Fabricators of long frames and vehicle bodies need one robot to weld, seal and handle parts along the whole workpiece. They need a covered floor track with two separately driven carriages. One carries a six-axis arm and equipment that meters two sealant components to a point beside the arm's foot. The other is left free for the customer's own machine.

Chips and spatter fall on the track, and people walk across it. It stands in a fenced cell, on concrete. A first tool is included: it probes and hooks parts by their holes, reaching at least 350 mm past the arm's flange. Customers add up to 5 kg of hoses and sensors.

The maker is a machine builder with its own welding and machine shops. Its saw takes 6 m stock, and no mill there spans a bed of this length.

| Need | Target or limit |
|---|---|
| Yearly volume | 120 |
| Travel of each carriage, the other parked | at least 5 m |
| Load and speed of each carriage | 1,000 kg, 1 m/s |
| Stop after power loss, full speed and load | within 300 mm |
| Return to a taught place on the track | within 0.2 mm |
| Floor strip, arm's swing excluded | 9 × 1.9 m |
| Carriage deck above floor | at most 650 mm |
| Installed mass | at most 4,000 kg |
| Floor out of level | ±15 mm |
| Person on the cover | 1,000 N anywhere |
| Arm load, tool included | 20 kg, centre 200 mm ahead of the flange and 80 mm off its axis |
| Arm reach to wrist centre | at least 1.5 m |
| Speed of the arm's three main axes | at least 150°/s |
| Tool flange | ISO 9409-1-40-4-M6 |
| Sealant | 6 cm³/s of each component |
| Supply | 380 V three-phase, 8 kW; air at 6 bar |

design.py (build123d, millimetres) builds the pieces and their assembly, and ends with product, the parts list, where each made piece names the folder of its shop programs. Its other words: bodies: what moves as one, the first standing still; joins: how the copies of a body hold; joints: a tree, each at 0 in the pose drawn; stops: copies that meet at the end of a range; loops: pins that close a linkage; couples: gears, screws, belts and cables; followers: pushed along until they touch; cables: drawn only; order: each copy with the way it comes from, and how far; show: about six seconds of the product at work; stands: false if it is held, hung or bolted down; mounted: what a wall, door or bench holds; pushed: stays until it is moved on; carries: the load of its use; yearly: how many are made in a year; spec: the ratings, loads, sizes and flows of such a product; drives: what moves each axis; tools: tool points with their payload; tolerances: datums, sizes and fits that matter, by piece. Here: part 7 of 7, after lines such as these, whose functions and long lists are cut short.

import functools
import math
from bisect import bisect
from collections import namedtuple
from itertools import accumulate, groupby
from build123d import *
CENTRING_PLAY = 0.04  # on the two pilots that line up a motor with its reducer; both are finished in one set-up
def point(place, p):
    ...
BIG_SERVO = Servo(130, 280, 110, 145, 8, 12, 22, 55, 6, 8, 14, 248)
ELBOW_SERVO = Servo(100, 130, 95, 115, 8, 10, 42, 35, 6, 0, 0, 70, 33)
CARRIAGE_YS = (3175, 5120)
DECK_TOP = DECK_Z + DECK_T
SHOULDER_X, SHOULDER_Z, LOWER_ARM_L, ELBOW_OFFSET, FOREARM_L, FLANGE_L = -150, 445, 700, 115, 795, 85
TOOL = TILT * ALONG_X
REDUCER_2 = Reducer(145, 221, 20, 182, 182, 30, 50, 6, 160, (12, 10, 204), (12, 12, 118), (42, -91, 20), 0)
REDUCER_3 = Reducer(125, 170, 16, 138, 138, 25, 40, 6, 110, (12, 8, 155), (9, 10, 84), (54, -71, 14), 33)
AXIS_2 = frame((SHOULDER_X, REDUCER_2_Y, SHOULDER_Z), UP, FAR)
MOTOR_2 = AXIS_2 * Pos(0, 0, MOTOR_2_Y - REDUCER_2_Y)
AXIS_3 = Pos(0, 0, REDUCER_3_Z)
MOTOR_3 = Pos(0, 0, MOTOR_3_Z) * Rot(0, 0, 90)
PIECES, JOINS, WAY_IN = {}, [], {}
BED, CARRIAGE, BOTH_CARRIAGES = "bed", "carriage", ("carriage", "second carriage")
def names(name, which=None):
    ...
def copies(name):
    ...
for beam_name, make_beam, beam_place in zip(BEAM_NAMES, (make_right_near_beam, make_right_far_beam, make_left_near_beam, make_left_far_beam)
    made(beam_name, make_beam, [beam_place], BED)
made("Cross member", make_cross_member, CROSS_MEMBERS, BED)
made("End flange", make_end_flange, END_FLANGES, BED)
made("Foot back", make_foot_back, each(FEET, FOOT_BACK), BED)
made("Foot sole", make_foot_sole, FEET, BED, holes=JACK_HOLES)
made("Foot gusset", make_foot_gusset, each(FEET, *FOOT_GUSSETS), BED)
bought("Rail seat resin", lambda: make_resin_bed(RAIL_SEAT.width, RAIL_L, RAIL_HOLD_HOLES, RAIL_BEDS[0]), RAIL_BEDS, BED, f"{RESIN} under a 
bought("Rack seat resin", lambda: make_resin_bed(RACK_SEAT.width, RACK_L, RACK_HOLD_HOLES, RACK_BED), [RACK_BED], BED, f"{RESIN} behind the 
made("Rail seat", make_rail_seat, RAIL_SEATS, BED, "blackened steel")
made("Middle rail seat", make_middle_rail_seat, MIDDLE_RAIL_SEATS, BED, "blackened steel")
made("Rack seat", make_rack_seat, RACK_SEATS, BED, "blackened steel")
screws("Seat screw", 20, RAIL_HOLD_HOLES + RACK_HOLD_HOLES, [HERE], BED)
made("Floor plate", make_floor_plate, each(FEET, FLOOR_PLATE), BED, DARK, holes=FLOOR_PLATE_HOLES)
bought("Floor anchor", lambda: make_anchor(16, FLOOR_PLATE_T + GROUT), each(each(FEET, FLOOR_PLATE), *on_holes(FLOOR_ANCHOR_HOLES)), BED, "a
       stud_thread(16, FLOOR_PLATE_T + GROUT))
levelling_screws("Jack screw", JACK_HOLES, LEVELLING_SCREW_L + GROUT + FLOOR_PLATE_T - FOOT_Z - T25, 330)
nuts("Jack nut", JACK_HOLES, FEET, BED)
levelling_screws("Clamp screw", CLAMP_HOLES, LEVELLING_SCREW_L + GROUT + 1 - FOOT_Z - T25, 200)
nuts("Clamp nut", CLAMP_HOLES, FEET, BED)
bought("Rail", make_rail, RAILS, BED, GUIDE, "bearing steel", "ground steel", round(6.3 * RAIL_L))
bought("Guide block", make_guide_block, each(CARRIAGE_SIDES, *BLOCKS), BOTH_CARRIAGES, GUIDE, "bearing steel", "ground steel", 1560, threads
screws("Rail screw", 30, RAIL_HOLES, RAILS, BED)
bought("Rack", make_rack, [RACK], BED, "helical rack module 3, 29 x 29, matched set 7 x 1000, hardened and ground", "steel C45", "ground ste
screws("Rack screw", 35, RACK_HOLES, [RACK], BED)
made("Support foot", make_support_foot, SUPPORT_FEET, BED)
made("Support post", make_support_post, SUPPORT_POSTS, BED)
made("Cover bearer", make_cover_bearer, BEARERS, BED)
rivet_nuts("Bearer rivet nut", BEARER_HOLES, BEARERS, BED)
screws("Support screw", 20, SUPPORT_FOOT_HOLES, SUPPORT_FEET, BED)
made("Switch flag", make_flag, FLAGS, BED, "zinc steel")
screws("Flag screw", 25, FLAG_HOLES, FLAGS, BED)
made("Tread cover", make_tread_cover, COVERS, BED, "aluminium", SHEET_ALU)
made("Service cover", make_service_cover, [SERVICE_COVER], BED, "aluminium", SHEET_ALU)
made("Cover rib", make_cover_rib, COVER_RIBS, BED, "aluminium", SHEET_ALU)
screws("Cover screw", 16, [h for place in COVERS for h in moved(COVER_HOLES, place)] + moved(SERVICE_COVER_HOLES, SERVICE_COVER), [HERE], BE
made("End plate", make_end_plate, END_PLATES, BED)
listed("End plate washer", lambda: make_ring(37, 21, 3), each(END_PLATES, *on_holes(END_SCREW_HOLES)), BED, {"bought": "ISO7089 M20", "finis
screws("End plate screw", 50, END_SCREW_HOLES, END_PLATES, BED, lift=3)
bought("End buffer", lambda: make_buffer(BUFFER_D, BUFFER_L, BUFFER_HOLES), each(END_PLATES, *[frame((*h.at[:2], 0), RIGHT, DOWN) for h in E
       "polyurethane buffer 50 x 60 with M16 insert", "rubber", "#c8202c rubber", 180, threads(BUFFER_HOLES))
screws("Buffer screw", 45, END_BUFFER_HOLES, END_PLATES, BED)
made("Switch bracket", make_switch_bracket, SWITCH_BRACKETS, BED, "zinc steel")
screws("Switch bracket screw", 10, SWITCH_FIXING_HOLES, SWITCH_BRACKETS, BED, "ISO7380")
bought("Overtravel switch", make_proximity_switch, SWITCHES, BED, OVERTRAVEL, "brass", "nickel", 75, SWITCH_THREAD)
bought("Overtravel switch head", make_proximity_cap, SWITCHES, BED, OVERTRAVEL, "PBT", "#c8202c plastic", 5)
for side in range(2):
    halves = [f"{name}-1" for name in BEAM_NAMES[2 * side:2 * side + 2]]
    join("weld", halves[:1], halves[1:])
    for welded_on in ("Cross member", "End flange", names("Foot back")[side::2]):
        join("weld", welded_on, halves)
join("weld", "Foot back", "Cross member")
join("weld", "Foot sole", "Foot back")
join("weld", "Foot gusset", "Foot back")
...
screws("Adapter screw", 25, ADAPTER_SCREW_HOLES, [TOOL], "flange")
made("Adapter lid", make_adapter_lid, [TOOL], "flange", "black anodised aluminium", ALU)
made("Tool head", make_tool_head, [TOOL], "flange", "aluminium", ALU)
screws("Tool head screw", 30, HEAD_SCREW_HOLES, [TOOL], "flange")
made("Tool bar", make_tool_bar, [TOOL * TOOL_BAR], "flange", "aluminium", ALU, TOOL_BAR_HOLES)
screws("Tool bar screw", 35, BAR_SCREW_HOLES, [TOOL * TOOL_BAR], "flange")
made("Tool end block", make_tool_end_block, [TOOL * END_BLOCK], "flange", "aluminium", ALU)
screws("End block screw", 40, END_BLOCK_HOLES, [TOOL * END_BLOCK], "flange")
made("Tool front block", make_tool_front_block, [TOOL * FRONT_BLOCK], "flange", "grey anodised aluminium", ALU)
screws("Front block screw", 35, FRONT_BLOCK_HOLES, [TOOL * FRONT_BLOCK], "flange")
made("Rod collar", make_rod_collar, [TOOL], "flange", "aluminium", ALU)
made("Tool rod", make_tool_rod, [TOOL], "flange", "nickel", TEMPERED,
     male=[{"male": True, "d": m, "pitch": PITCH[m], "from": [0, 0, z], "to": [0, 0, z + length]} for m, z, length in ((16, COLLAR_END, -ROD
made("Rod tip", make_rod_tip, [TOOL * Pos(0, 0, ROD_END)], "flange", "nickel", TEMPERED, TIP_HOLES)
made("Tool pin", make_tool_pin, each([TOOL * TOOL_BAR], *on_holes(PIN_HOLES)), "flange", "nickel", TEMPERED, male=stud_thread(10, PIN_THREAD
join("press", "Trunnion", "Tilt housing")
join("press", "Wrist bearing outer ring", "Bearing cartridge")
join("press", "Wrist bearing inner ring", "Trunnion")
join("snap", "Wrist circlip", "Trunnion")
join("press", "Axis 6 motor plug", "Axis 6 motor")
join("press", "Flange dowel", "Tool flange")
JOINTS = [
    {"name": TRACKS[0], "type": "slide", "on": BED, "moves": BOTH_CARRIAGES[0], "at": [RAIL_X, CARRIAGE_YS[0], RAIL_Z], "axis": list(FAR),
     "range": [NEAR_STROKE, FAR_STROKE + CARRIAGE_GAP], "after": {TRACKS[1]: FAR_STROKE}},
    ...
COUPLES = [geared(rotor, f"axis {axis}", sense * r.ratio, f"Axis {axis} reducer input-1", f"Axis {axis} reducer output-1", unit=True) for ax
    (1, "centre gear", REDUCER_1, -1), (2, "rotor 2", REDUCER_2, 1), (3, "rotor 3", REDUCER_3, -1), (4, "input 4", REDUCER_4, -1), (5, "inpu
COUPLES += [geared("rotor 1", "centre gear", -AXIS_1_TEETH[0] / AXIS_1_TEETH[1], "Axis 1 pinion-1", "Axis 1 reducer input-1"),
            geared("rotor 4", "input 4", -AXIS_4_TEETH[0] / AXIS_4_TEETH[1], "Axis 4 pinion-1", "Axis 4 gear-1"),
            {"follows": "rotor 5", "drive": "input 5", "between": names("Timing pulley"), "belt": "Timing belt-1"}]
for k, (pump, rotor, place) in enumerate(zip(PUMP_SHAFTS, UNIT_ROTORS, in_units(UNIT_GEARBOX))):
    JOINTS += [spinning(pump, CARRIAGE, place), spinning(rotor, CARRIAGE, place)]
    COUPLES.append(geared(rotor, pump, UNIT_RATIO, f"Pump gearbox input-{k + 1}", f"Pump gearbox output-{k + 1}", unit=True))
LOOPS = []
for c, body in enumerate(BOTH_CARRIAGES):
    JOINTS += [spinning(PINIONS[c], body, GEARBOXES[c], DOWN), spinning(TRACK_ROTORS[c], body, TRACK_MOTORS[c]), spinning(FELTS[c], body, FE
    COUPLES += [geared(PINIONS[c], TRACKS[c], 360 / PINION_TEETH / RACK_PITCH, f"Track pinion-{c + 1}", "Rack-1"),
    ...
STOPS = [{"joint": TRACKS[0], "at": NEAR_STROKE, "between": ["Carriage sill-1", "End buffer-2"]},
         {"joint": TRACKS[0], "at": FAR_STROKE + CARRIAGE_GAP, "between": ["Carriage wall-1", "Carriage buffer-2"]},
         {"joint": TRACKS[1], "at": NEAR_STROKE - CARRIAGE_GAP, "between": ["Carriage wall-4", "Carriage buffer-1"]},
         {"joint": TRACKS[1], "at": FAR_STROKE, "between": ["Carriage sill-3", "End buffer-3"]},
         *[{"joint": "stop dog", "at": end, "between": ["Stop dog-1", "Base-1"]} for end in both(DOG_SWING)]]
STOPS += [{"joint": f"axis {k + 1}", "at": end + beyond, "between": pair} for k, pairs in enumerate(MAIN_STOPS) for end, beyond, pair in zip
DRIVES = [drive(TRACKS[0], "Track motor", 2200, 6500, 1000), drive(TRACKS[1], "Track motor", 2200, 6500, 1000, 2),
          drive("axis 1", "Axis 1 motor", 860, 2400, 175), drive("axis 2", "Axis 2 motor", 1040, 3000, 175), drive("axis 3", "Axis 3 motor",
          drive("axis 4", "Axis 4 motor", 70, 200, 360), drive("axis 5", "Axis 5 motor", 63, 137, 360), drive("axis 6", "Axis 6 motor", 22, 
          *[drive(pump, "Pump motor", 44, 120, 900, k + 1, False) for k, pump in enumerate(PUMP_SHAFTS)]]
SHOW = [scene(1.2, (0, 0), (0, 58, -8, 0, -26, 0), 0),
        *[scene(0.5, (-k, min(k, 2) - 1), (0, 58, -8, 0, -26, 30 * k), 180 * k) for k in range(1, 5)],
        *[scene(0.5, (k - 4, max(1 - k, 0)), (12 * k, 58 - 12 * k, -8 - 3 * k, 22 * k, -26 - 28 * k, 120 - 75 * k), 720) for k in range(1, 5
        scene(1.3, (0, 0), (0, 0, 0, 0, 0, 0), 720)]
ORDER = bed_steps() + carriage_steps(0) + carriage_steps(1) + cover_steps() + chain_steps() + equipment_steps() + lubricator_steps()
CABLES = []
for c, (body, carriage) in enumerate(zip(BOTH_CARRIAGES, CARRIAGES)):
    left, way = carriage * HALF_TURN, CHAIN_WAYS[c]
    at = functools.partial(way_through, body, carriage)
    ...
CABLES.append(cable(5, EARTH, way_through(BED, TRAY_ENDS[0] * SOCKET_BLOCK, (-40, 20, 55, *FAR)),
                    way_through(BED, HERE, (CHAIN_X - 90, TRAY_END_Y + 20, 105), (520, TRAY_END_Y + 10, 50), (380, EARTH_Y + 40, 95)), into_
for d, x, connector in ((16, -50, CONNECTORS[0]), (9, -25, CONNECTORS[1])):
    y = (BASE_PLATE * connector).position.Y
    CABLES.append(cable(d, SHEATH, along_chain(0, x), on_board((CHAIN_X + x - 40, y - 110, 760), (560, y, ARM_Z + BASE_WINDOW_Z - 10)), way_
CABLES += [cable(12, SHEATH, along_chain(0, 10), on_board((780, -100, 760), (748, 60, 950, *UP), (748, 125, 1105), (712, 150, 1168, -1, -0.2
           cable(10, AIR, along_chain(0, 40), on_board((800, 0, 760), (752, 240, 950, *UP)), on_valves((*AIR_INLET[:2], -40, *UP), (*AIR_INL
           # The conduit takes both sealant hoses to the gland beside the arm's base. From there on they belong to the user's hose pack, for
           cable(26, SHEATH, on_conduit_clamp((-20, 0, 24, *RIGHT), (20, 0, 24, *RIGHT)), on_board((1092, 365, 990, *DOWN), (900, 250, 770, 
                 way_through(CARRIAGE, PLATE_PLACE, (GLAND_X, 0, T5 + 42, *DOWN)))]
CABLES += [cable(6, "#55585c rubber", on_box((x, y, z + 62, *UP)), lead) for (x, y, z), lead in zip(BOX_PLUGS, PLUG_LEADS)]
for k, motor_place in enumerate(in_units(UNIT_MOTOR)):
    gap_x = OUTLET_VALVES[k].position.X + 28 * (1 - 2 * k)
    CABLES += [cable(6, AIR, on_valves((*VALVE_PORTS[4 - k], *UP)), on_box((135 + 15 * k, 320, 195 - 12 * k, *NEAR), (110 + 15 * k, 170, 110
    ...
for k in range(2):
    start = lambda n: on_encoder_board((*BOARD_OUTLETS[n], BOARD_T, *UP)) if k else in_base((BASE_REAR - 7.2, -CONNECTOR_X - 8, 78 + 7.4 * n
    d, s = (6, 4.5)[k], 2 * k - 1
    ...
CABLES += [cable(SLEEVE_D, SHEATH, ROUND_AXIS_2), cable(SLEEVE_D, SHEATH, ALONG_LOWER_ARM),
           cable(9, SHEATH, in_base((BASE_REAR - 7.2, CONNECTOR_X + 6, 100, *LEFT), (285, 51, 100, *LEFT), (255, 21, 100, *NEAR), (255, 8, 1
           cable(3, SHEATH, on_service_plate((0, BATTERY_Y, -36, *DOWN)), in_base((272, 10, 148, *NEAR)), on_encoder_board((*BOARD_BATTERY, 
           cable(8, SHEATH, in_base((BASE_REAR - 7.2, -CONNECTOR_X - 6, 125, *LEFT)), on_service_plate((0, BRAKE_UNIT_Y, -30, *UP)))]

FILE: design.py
# ---------------------------------------------------------------- tolerances

def in_line(reducer_place, r, motor_place, s):
    """The motor's pilot is held to the reducer's seat and pilot, since its shaft carries the reducer's input."""
    face, pilot = point(reducer_place, (0, r.pilot / 2 + 4, 0)), point(reducer_place, (0, (r.pilot + CENTRING_PLAY) / 2, -2))
    return {"general": "ISO 2768-mK", "datums": [list(face), list(pilot)],
            "features": [{"at": list(pilot), "size": "H7"}, {"at": list(point(motor_place, (0, (s.pilot + CENTRING_PLAY) / 2, 5))), "size": "H7", "position": 0.04}]}


TOLERANCES = {"Turret": in_line(AXIS_2, REDUCER_2, MOTOR_2, BIG_SERVO), "Elbow housing": in_line(AXIS_3, REDUCER_3, MOTOR_3, ELBOW_SERVO),
              "together": [["Deck", "Carriage wall"], ["Deck", "Riser base"]]}


if __name__ == "__main__":
    assembly = Compound(children=[
        *copies("Right near beam"),  # Right near beam
        *copies("Right far beam"),  # Right far beam
        *copies("Left near beam"),  # Left near beam
        *copies("Left far beam"),  # Left far beam
        *copies("Cross member"),  # Cross member
        *copies("End flange"),  # End flange
        *copies("Foot back"),  # Foot back
        *copies("Foot sole"),  # Foot sole
        *copies("Foot gusset"),  # Foot gusset
        *copies("Rail seat resin"),  # Rail seat resin
        *copies("Rack seat resin"),  # Rack seat resin
        *copies("Rail seat"),  # Rail seat
        *copies("Middle rail seat"),  # Middle rail seat
        *copies("Rack seat"),  # Rack seat
        *copies("Seat screw"),  # Seat screw
        *copies("Floor plate"),  # Floor plate
        *copies("Floor anchor"),  # Floor anchor
        *copies("Jack screw"),  # Jack screw
        *copies("Jack nut"),  # Jack nut
        *copies("Clamp screw"),  # Clamp screw
        *copies("Clamp nut"),  # Clamp nut
        *copies("Rail"),  # Rail
        *copies("Guide block"),  # Guide block
        *copies("Rail screw"),  # Rail screw
        *copies("Rack"),  # Rack
        *copies("Rack screw"),  # Rack screw
        *copies("Support foot"),  # Support foot
        *copies("Support post"),  # Support post
        *copies("Cover bearer"),  # Cover bearer
        *copies("Bearer rivet nut"),  # Bearer rivet nut
        *copies("Support screw"),  # Support screw
        *copies("Switch flag"),  # Switch flag
        *copies("Flag screw"),  # Flag screw
        *copies("Tread cover"),  # Tread cover
        *copies("Service cover"),  # Service cover
        *copies("Cover rib"),  # Cover rib
        *copies("Cover screw"),  # Cover screw
        *copies("End plate"),  # End plate
        *copies("End plate washer"),  # End plate washer
        *copies("End plate screw"),  # End plate screw
        *copies("End buffer"),  # End buffer
        *copies("Buffer screw"),  # Buffer screw
        *copies("Switch bracket"),  # Switch bracket
        *copies("Switch bracket screw"),  # Switch bracket screw
        *copies("Overtravel switch"),  # Overtravel switch
        *copies("Overtravel switch head"),  # Overtravel switch head
        *copies("Carriage sill"),  # Carriage sill
        *copies("Carriage web"),  # Carriage web
        *copies("Carrier plate"),  # Carrier plate
        *copies("Carriage wall"),  # Carriage wall
        *copies("Wall gland"),  # Wall gland
        *copies("Cable clamp"),  # Cable clamp
        *copies("Cable clamp screw"),  # Cable clamp screw
        *copies("Cross conduit"),  # Cross conduit
        *copies("Wall grommet"),  # Wall grommet
        *copies("Block screw"),  # Block screw
        *copies("Deck"),  # Deck
        *copies("Deck screw"),  # Deck screw
        *copies("Deck dowel"),  # Deck dowel
        *copies("Wiper"),  # Wiper
        *copies("End shield"),  # End shield
        *copies("Shield screw"),  # Shield screw
        *copies("Carriage buffer"),  # Carriage buffer
        *copies("Drive shelf"),  # Drive shelf
        *copies("Shelf screw"),  # Shelf screw
        *copies("Gearbox plate"),  # Gearbox plate
        *copies("Gearbox plate screw"),  # Gearbox plate screw
        *copies("Backlash block"),  # Backlash block
        *copies("Backlash block screw"),  # Backlash block screw
        *copies("Backlash screw"),  # Backlash screw
        *copies("Track gearbox"),  # Track gearbox
        *copies("Track gearbox input"),  # Track gearbox input
        *copies("Track gearbox output"),  # Track gearbox output
        *copies("Gearbox screw"),  # Gearbox screw
        *copies("Track motor"),  # Track motor
        *copies("Track motor shaft"),  # Track motor shaft
        *copies("Track motor screw"),  # Track motor screw
        *copies("Track pinion"),  # Track pinion
        *copies("Track pinion washer"),  # Track pinion washer
        *copies("Track pinion screw, thread lock"),  # Track pinion screw, thread lock
        *copies("Felt pinion"),  # Felt pinion
        *copies("Felt pinion axle"),  # Felt pinion axle
        *copies("Sensor plate"),  # Sensor plate
        *copies("Sensor plate screw"),  # Sensor plate screw
        *copies("Reference switch"),  # Reference switch
        *copies("Distance sensor bracket"),  # Distance sensor bracket
        *copies("Distance sensor bracket screw"),  # Distance sensor bracket screw
        *copies("Distance sensor"),  # Distance sensor
        *copies("Oil distributor"),  # Oil distributor
        *copies("Distributor screw"),  # Distributor screw
        *copies("Pump bracket"),  # Pump bracket
        *copies("Pump bracket screw, thread lock"),  # Pump bracket screw, thread lock
        *copies("Lubricator"),  # Lubricator
        *copies("Lubricator tank"),  # Lubricator tank
        *copies("Lubricator screw"),  # Lubricator screw
        *copies("Sensor box"),  # Sensor box
        *copies("Sensor box screw"),  # Sensor box screw
        *copies("Earth lug"),  # Earth lug
        *copies("Earth washer"),  # Earth washer
        *copies("Earth screw"),  # Earth screw
        *copies("Tray foot"),  # Tray foot
        *copies("Tray anchor"),  # Tray anchor
        *copies("Tray"),  # Tray
        *copies("Far tray"),  # Far tray
        *copies("Tray screw"),  # Tray screw
        *copies("Supply socket block"),  # Supply socket block
        *copies("Socket block screw"),  # Socket block screw
        *copies("Chain bracket"),  # Chain bracket
        *copies("Chain bracket screw, thread lock"),  # Chain bracket screw, thread lock
        *copies("Chain fixed end"),  # Chain fixed end
        *copies("Chain link"),  # Chain link
        *copies("Chain moving end"),  # Chain moving end
        *copies("Fixed end screw"),  # Fixed end screw
        *copies("Tray nut"),  # Tray nut
        *copies("Moving end screw"),  # Moving end screw
        *copies("Chain hood"),  # Chain hood
        *copies("Hood screw"),  # Hood screw
        *copies("Riser base"),  # Riser base
        *copies("Riser shell"),  # Riser shell
        *copies("Riser top"),  # Riser top
        *copies("Riser screw"),  # Riser screw
        *copies("Riser dowel"),  # Riser dowel
        *copies("Base dowel"),  # Base dowel
        *copies("Frame sill"),  # Frame sill
        *copies("Frame post"),  # Frame post
        *copies("Frame top"),  # Frame top
        *copies("Frame rivet nut"),  # Frame rivet nut
        *copies("Frame brace"),  # Frame brace
        *copies("Frame pad"),  # Frame pad
        *copies("Pad rib"),  # Pad rib
        *copies("Pad screw"),  # Pad screw
        *copies("Tube plug"),  # Tube plug
        *copies("Post"),  # Post
        *copies("Short post"),  # Short post
        *copies("Post gusset"),  # Post gusset
        *copies("Post strap"),  # Post strap
        *copies("Slot nut"),  # Slot nut
        *copies("Post screw"),  # Post screw
        *copies("Gusset screw"),  # Gusset screw
        *copies("Unit plate"),  # Unit plate
        *copies("Unit plate screw"),  # Unit plate screw
        *copies("Bulkhead"),  # Bulkhead
        *copies("Bulkhead screw"),  # Bulkhead screw
        *copies("Unit roof"),  # Unit roof
        *copies("Unit roof screw"),  # Unit roof screw
        *copies("Pump motor"),  # Pump motor
        *copies("Pump motor shaft"),  # Pump motor shaft
        *copies("Pump motor screw"),  # Pump motor screw
        *copies("Pump gearbox"),  # Pump gearbox
        *copies("Pump gearbox input"),  # Pump gearbox input
        *copies("Pump gearbox output"),  # Pump gearbox output
        *copies("Pump gearbox screw"),  # Pump gearbox screw
        *copies("Pump coupling"),  # Pump coupling
        *copies("Coupling set screw"),  # Coupling set screw
        *copies("Metering pump"),  # Metering pump
        *copies("Metering pump shaft"),  # Metering pump shaft
        *copies("Metering pump screw"),  # Metering pump screw
        *copies("Cartridge retainer"),  # Cartridge retainer
        *copies("Outlet valve"),  # Outlet valve
        *copies("Pressure sensor"),  # Pressure sensor
        *copies("Conduit clamp"),  # Conduit clamp
        *copies("Conduit clamp screw"),  # Conduit clamp screw
        *copies("Junction box"),  # Junction box
        *copies("Junction box sockets"),  # Junction box sockets
        *copies("Junction box plug"),  # Junction box plug
        *copies("Junction box screw"),  # Junction box screw
        *copies("Valve plate"),  # Valve plate
        *copies("Valve plate screw"),  # Valve plate screw
        *copies("Valve terminal"),  # Valve terminal
        *copies("Valve terminal node"),  # Valve terminal node
        *copies("Valve terminal screw"),  # Valve terminal screw
        *copies("Base"),  # Base
        *copies("Base screw"),  # Base screw
        *copies("Cable tube"),  # Cable tube
        *copies("Cable tube bush"),  # Cable tube bush
        *copies("Base harness clamp"),  # Base harness clamp
        *copies("Base harness clamp screw"),  # Base harness clamp screw
        *copies("Stop dog"),  # Stop dog
        *copies("Dog keeper"),  # Dog keeper
        *copies("Dog keeper screw"),  # Dog keeper screw
        *copies("Service plate"),  # Service plate
        *copies("Service plate screw"),  # Service plate screw
        *copies("Brake release unit"),  # Brake release unit
        *copies("Backup battery"),  # Backup battery
        *copies("Service unit screw"),  # Service unit screw
        *copies("Purge elbow"),  # Purge elbow
        *copies("Connector plate"),  # Connector plate
        *copies("Connector plate screw, thread lock"),  # Connector plate screw, thread lock
        *copies("Base connector"),  # Base connector
        *copies("Connector screw"),  # Connector screw
        *copies("Conduit gland"),  # Conduit gland
        *copies("Board standoff"),  # Board standoff
        *copies("Encoder board"),  # Encoder board
        *copies("Board screw"),  # Board screw
        *copies("Axis 1 reducer case"),  # Axis 1 reducer case
        *copies("Axis 1 reducer output"),  # Axis 1 reducer output
        *copies("Axis 1 reducer input"),  # Axis 1 reducer input
        *copies("Axis 1 reducer screw"),  # Axis 1 reducer screw
        *copies("Axis 1 output screw"),  # Axis 1 output screw
        *copies("Turret"),  # Turret
        *copies("Axis 1 seal"),  # Axis 1 seal
        *copies("Harness grommet"),  # Harness grommet
        *copies("Axis 1 grease plug"),  # Axis 1 grease plug
        *copies("Axis 2 grease plug"),  # Axis 2 grease plug
        *copies("Blanking screw"),  # Blanking screw
        *copies("Stop pin"),  # Stop pin
        *copies("Axis 1 motor"),  # Axis 1 motor
        *copies("Axis 1 motor shaft"),  # Axis 1 motor shaft
        *copies("Axis 1 motor screw"),  # Axis 1 motor screw
        *copies("Axis 1 pinion"),  # Axis 1 pinion
        *copies("Axis 1 pinion washer"),  # Axis 1 pinion washer
        *copies("Axis 1 pinion screw, thread lock"),  # Axis 1 pinion screw, thread lock
        *copies("Axis 2 reducer case"),  # Axis 2 reducer case
        *copies("Axis 2 reducer output"),  # Axis 2 reducer output
        *copies("Axis 2 reducer input"),  # Axis 2 reducer input
        *copies("Axis 2 reducer screw"),  # Axis 2 reducer screw
        *copies("Axis 2 input screw"),  # Axis 2 input screw
        *copies("Axis 2 motor"),  # Axis 2 motor
        *copies("Axis 2 motor shaft"),  # Axis 2 motor shaft
        *copies("Axis 2 motor screw"),  # Axis 2 motor screw
        *copies("Lower arm"),  # Lower arm
        *copies("Axis 2 output screw"),  # Axis 2 output screw
        *copies("Axis 3 output screw"),  # Axis 3 output screw
        *copies("Elbow cable tube"),  # Elbow cable tube
        *copies("Elbow tube bush"),  # Elbow tube bush
        *copies("Shoulder hub cover"),  # Shoulder hub cover
        *copies("Elbow hub cover"),  # Elbow hub cover
        *copies("Hub cover screw"),  # Hub cover screw
        *copies("Harness plate"),  # Harness plate
        *copies("Harness plate screw"),  # Harness plate screw
        *copies("Arm harness clamp"),  # Arm harness clamp
        *copies("Arm harness clamp screw"),  # Arm harness clamp screw
        *copies("Hose holder"),  # Hose holder
        *copies("Hose holder screw, thread lock"),  # Hose holder screw, thread lock
        *copies("Hose clamp"),  # Hose clamp
        *copies("Hose clamp screw"),  # Hose clamp screw
        *copies("Arm buffer"),  # Arm buffer
        *copies("Elbow housing"),  # Elbow housing
        *copies("Elbow grommet"),  # Elbow grommet
        *copies("Axis 3 grease plug"),  # Axis 3 grease plug
        *copies("Stop roller"),  # Stop roller
        *copies("Stop roller screw"),  # Stop roller screw
        *copies("Axis 3 reducer case"),  # Axis 3 reducer case
        *copies("Axis 3 reducer output"),  # Axis 3 reducer output
        *copies("Axis 3 reducer input"),  # Axis 3 reducer input
        *copies("Axis 3 reducer screw"),  # Axis 3 reducer screw
        *copies("Axis 3 input set screw"),  # Axis 3 input set screw
        *copies("Axis 3 input O-ring"),  # Axis 3 input O-ring
        *copies("Axis 3 motor"),  # Axis 3 motor
        *copies("Axis 3 motor shaft"),  # Axis 3 motor shaft
        *copies("Axis 3 motor screw"),  # Axis 3 motor screw
        *copies("Motor cover"),  # Motor cover
        *copies("Motor cover screw"),  # Motor cover screw
        *copies("Rear cover"),  # Rear cover
        *copies("Rear cover screw"),  # Rear cover screw
        *copies("Dress plate"),  # Dress plate
        *copies("Dress plate screw, thread lock"),  # Dress plate screw, thread lock
        *copies("Dress ring"),  # Dress ring
        *copies("Dress ring screw"),  # Dress ring screw
        *copies("Gear case"),  # Gear case
        *copies("Gear case screw"),  # Gear case screw
        *copies("Cable liner"),  # Cable liner
        *copies("Liner grommet"),  # Liner grommet
        *copies("Axis 4 seal"),  # Axis 4 seal
        *copies("Axis 4 grease plug"),  # Axis 4 grease plug
        *copies("Axis 4 reducer case"),  # Axis 4 reducer case
        *copies("Axis 4 reducer output"),  # Axis 4 reducer output
        *copies("Axis 4 reducer input"),  # Axis 4 reducer input
        *copies("Axis 4 reducer screw"),  # Axis 4 reducer screw
        *copies("Axis 4 gear"),  # Axis 4 gear
        *copies("Axis 4 gear screw"),  # Axis 4 gear screw
        *copies("Axis 4 motor"),  # Axis 4 motor
        *copies("Axis 4 motor shaft"),  # Axis 4 motor shaft
        *copies("Axis 4 motor screw"),  # Axis 4 motor screw
        *copies("Axis 4 pinion"),  # Axis 4 pinion
        *copies("Axis 4 pinion washer"),  # Axis 4 pinion washer
        *copies("Axis 4 pinion screw, thread lock"),  # Axis 4 pinion screw, thread lock
        *copies("Forearm"),  # Forearm
        *copies("Axis 4 output screw"),  # Axis 4 output screw
        *copies("Forearm screw"),  # Forearm screw
        *copies("Coil bush"),  # Coil bush
        *copies("Wrist housing"),  # Wrist housing
        *copies("Wrist cover"),  # Wrist cover
        *copies("Wrist cover screw"),  # Wrist cover screw
        *copies("Wrist plate"),  # Wrist plate
        *copies("Wrist plate screw"),  # Wrist plate screw
        *copies("Axis 5 reducer case"),  # Axis 5 reducer case
        *copies("Axis 5 reducer output"),  # Axis 5 reducer output
        *copies("Axis 5 reducer input"),  # Axis 5 reducer input
        *copies("Axis 5 reducer screw"),  # Axis 5 reducer screw
        *copies("Axis 5 motor"),  # Axis 5 motor
        *copies("Axis 5 motor shaft"),  # Axis 5 motor shaft
        *copies("Axis 5 motor screw"),  # Axis 5 motor screw
        *copies("Motor 5 plate"),  # Motor 5 plate
        *copies("Motor 5 plate screw"),  # Motor 5 plate screw
        *copies("Timing pulley"),  # Timing pulley
        *copies("Pulley set screw"),  # Pulley set screw
        *copies("Timing belt"),  # Timing belt
        *copies("Tilt housing"),  # Tilt housing
        *copies("Axis 5 output screw"),  # Axis 5 output screw
        *copies("Trunnion"),  # Trunnion
        *copies("Bearing cartridge"),  # Bearing cartridge
        *copies("Cartridge screw"),  # Cartridge screw
        *copies("Wrist bearing outer ring"),  # Wrist bearing outer ring
        *copies("Wrist bearing inner ring"),  # Wrist bearing inner ring
        *copies("Wrist circlip"),  # Wrist circlip
        *copies("Motor 6 plate"),  # Motor 6 plate
        *copies("Axis 6 motor"),  # Axis 6 motor
        *copies("Axis 6 motor shaft"),  # Axis 6 motor shaft
        *copies("Axis 6 motor plug"),  # Axis 6 motor plug
        *copies("Axis 6 motor screw"),  # Axis 6 motor screw
        *copies("Axis 6 reducer case"),  # Axis 6 reducer case
        *copies("Axis 6 reducer output"),  # Axis 6 reducer output
        *copies("Axis 6 reducer input"),  # Axis 6 reducer input
        *copies("Axis 6 reducer screw"),  # Axis 6 reducer screw
        *copies("Axis 6 input set screw"),  # Axis 6 input set screw
        *copies("Tool flange"),  # Tool flange
        *copies("Axis 6 output screw"),  # Axis 6 output screw
        *copies("Flange dowel"),  # Flange dowel
        *copies("Tool adapter"),  # Tool adapter
        *copies("Adapter screw"),  # Adapter screw
        *copies("Adapter lid"),  # Adapter lid
        *copies("Tool head"),  # Tool head
        *copies("Tool head screw"),  # Tool head screw
        *copies("Tool bar"),  # Tool bar
        *copies("Tool bar screw"),  # Tool bar screw
        *copies("Tool end block"),  # Tool end block
        *copies("End block screw"),  # End block screw
        *copies("Tool front block"),  # Tool front block
        *copies("Front block screw"),  # Front block screw
        *copies("Rod collar"),  # Rod collar
        *copies("Tool rod"),  # Tool rod
        *copies("Rod tip"),  # Rod tip
        *copies("Tool pin"),  # Tool pin
    ])

product = {
    "name": "Covered seventh-axis robot track with six-axis industrial arm",
    "yearly": 120,

    "pieces": {name: piece.entry for name, piece in PIECES.items()},
    "bodies": {body: [copy for name, piece in PIECES.items() for copy, its in zip(names(name), piece.bodies) if its == body] for body in [BED, *[joint["moves"] for joint in JOINTS]]},
    "joins": JOINS,
    "joints": JOINTS,
    "stops": STOPS,
    "loops": LOOPS,
    "couples": COUPLES,
    "followers": [{"joint": "stop dog", "between": ["Stop dog-1", "Stop pin-1"], "pushed": True}],
    "drives": DRIVES,
    "tools": [{"on": "Tool flange-1", "at": list(point(TOOL, (0, 0, FLANGE_L))), "payload_kg": 20}, {"on": "Deck-2", "at": [0, CARRIAGE_YS[1], DECK_TOP], "payload_kg": 1000}],
    # Supply, all from the control cabinet, which is left out; its leads plug into the socket block at each chain's fixed end.
    # The cabinet has the main switch, a breaker for each servo drive and a fuse for each 24 V rail.
    # Motor rails: one servo drive per motor, 380 V three-phase in. Track motors 6 A, peak 18 A, on 4 x 2.5 mm2 with a brake pair, through their chains.
    #   Axes 1 and 2: 5.5 A, peak 16 A; axis 3: 2.5 A, peak 7.5 A; axes 4 to 6: 1 A, peak 3 A; all through the first chain to the base's power connector,
    #   and from there one cable to each motor through the hollow of axis 1, the lower arm and the hollow of axis 4.
    #   The two pump motors, 2 A, peak 6 A, and their encoders go through the first chain and the junction box.
    # Earth: a core in each power cable to its motor or housing, and a 6 mm2 lead from the socket blocks to the bed and to each carriage.
    # Brake rail: 24 V, 6 A; each drive switches its motor's brake through a pair in the power cable. The rail stays live when the drives are off:
    #   the six buttons on the base and a key switch in the cabinet for each track motor put it on one brake each, to free a trapped person.
    # Encoder rail: 24 V, 1 A. Each drive has an RS-485 pair of its own to its encoder: to each track motor directly, with the drive's own 5 V, and to the arm through the base's
    #   signal connector and the encoder board, which steps the rail down to 5 V for the six encoders and keeps their turn counts from the 3.6 V battery for 19 months or more.
    #   After a lost count, axes 1 to 3 find their motor turn at their stops, and axes 4 to 6 with a level on the tool flange and its dowel.
    # Control rail: 24 V, 5 A; reference switches, distance sensor and lubricator through each carriage's sensor box, the valves, pressure sensors and cartridge switches through the junction box.
    # Track limits: the leading switch on a flag orders creep speed toward the end; if the carriage is any faster when the trailing one comes on,
    #   safe torque off drops the brake. Between the carriages the distance sensors do the same for both, at gaps of 800 and 540.
    # Air: 6 bar, through the first chain to the valve terminal, and from there to each unit's cartridge and outlet valve; the fifth valve is spare.
    # The two overtravel switches go to the socket blocks; they and the stop button on the cabinet open the drives' safe torque off inputs.
    # The robot works inside a fenced cell, whose door switch is in the same circuit
    "cables": CABLES,
    "tolerances": TOLERANCES,
    "order": ORDER,
    "show": SHOW,
    "carries": [{"on": ["Deck-2"], "newtons": 10000}, {"on": ["Tread cover-2"], "newtons": 1000}],
    "stands": False,
    "mounted": [copy for name in ("Floor plate", "Floor anchor", "Tray foot", "Tray anchor") for copy in names(name)],
    "spec": {"grams": 3260000,
             "volts": 380, "watts": 8000,  # the supply's rating; the motors never give their full power together
             "mates": [["Tool flange-1", "PCD 40"]]},
}
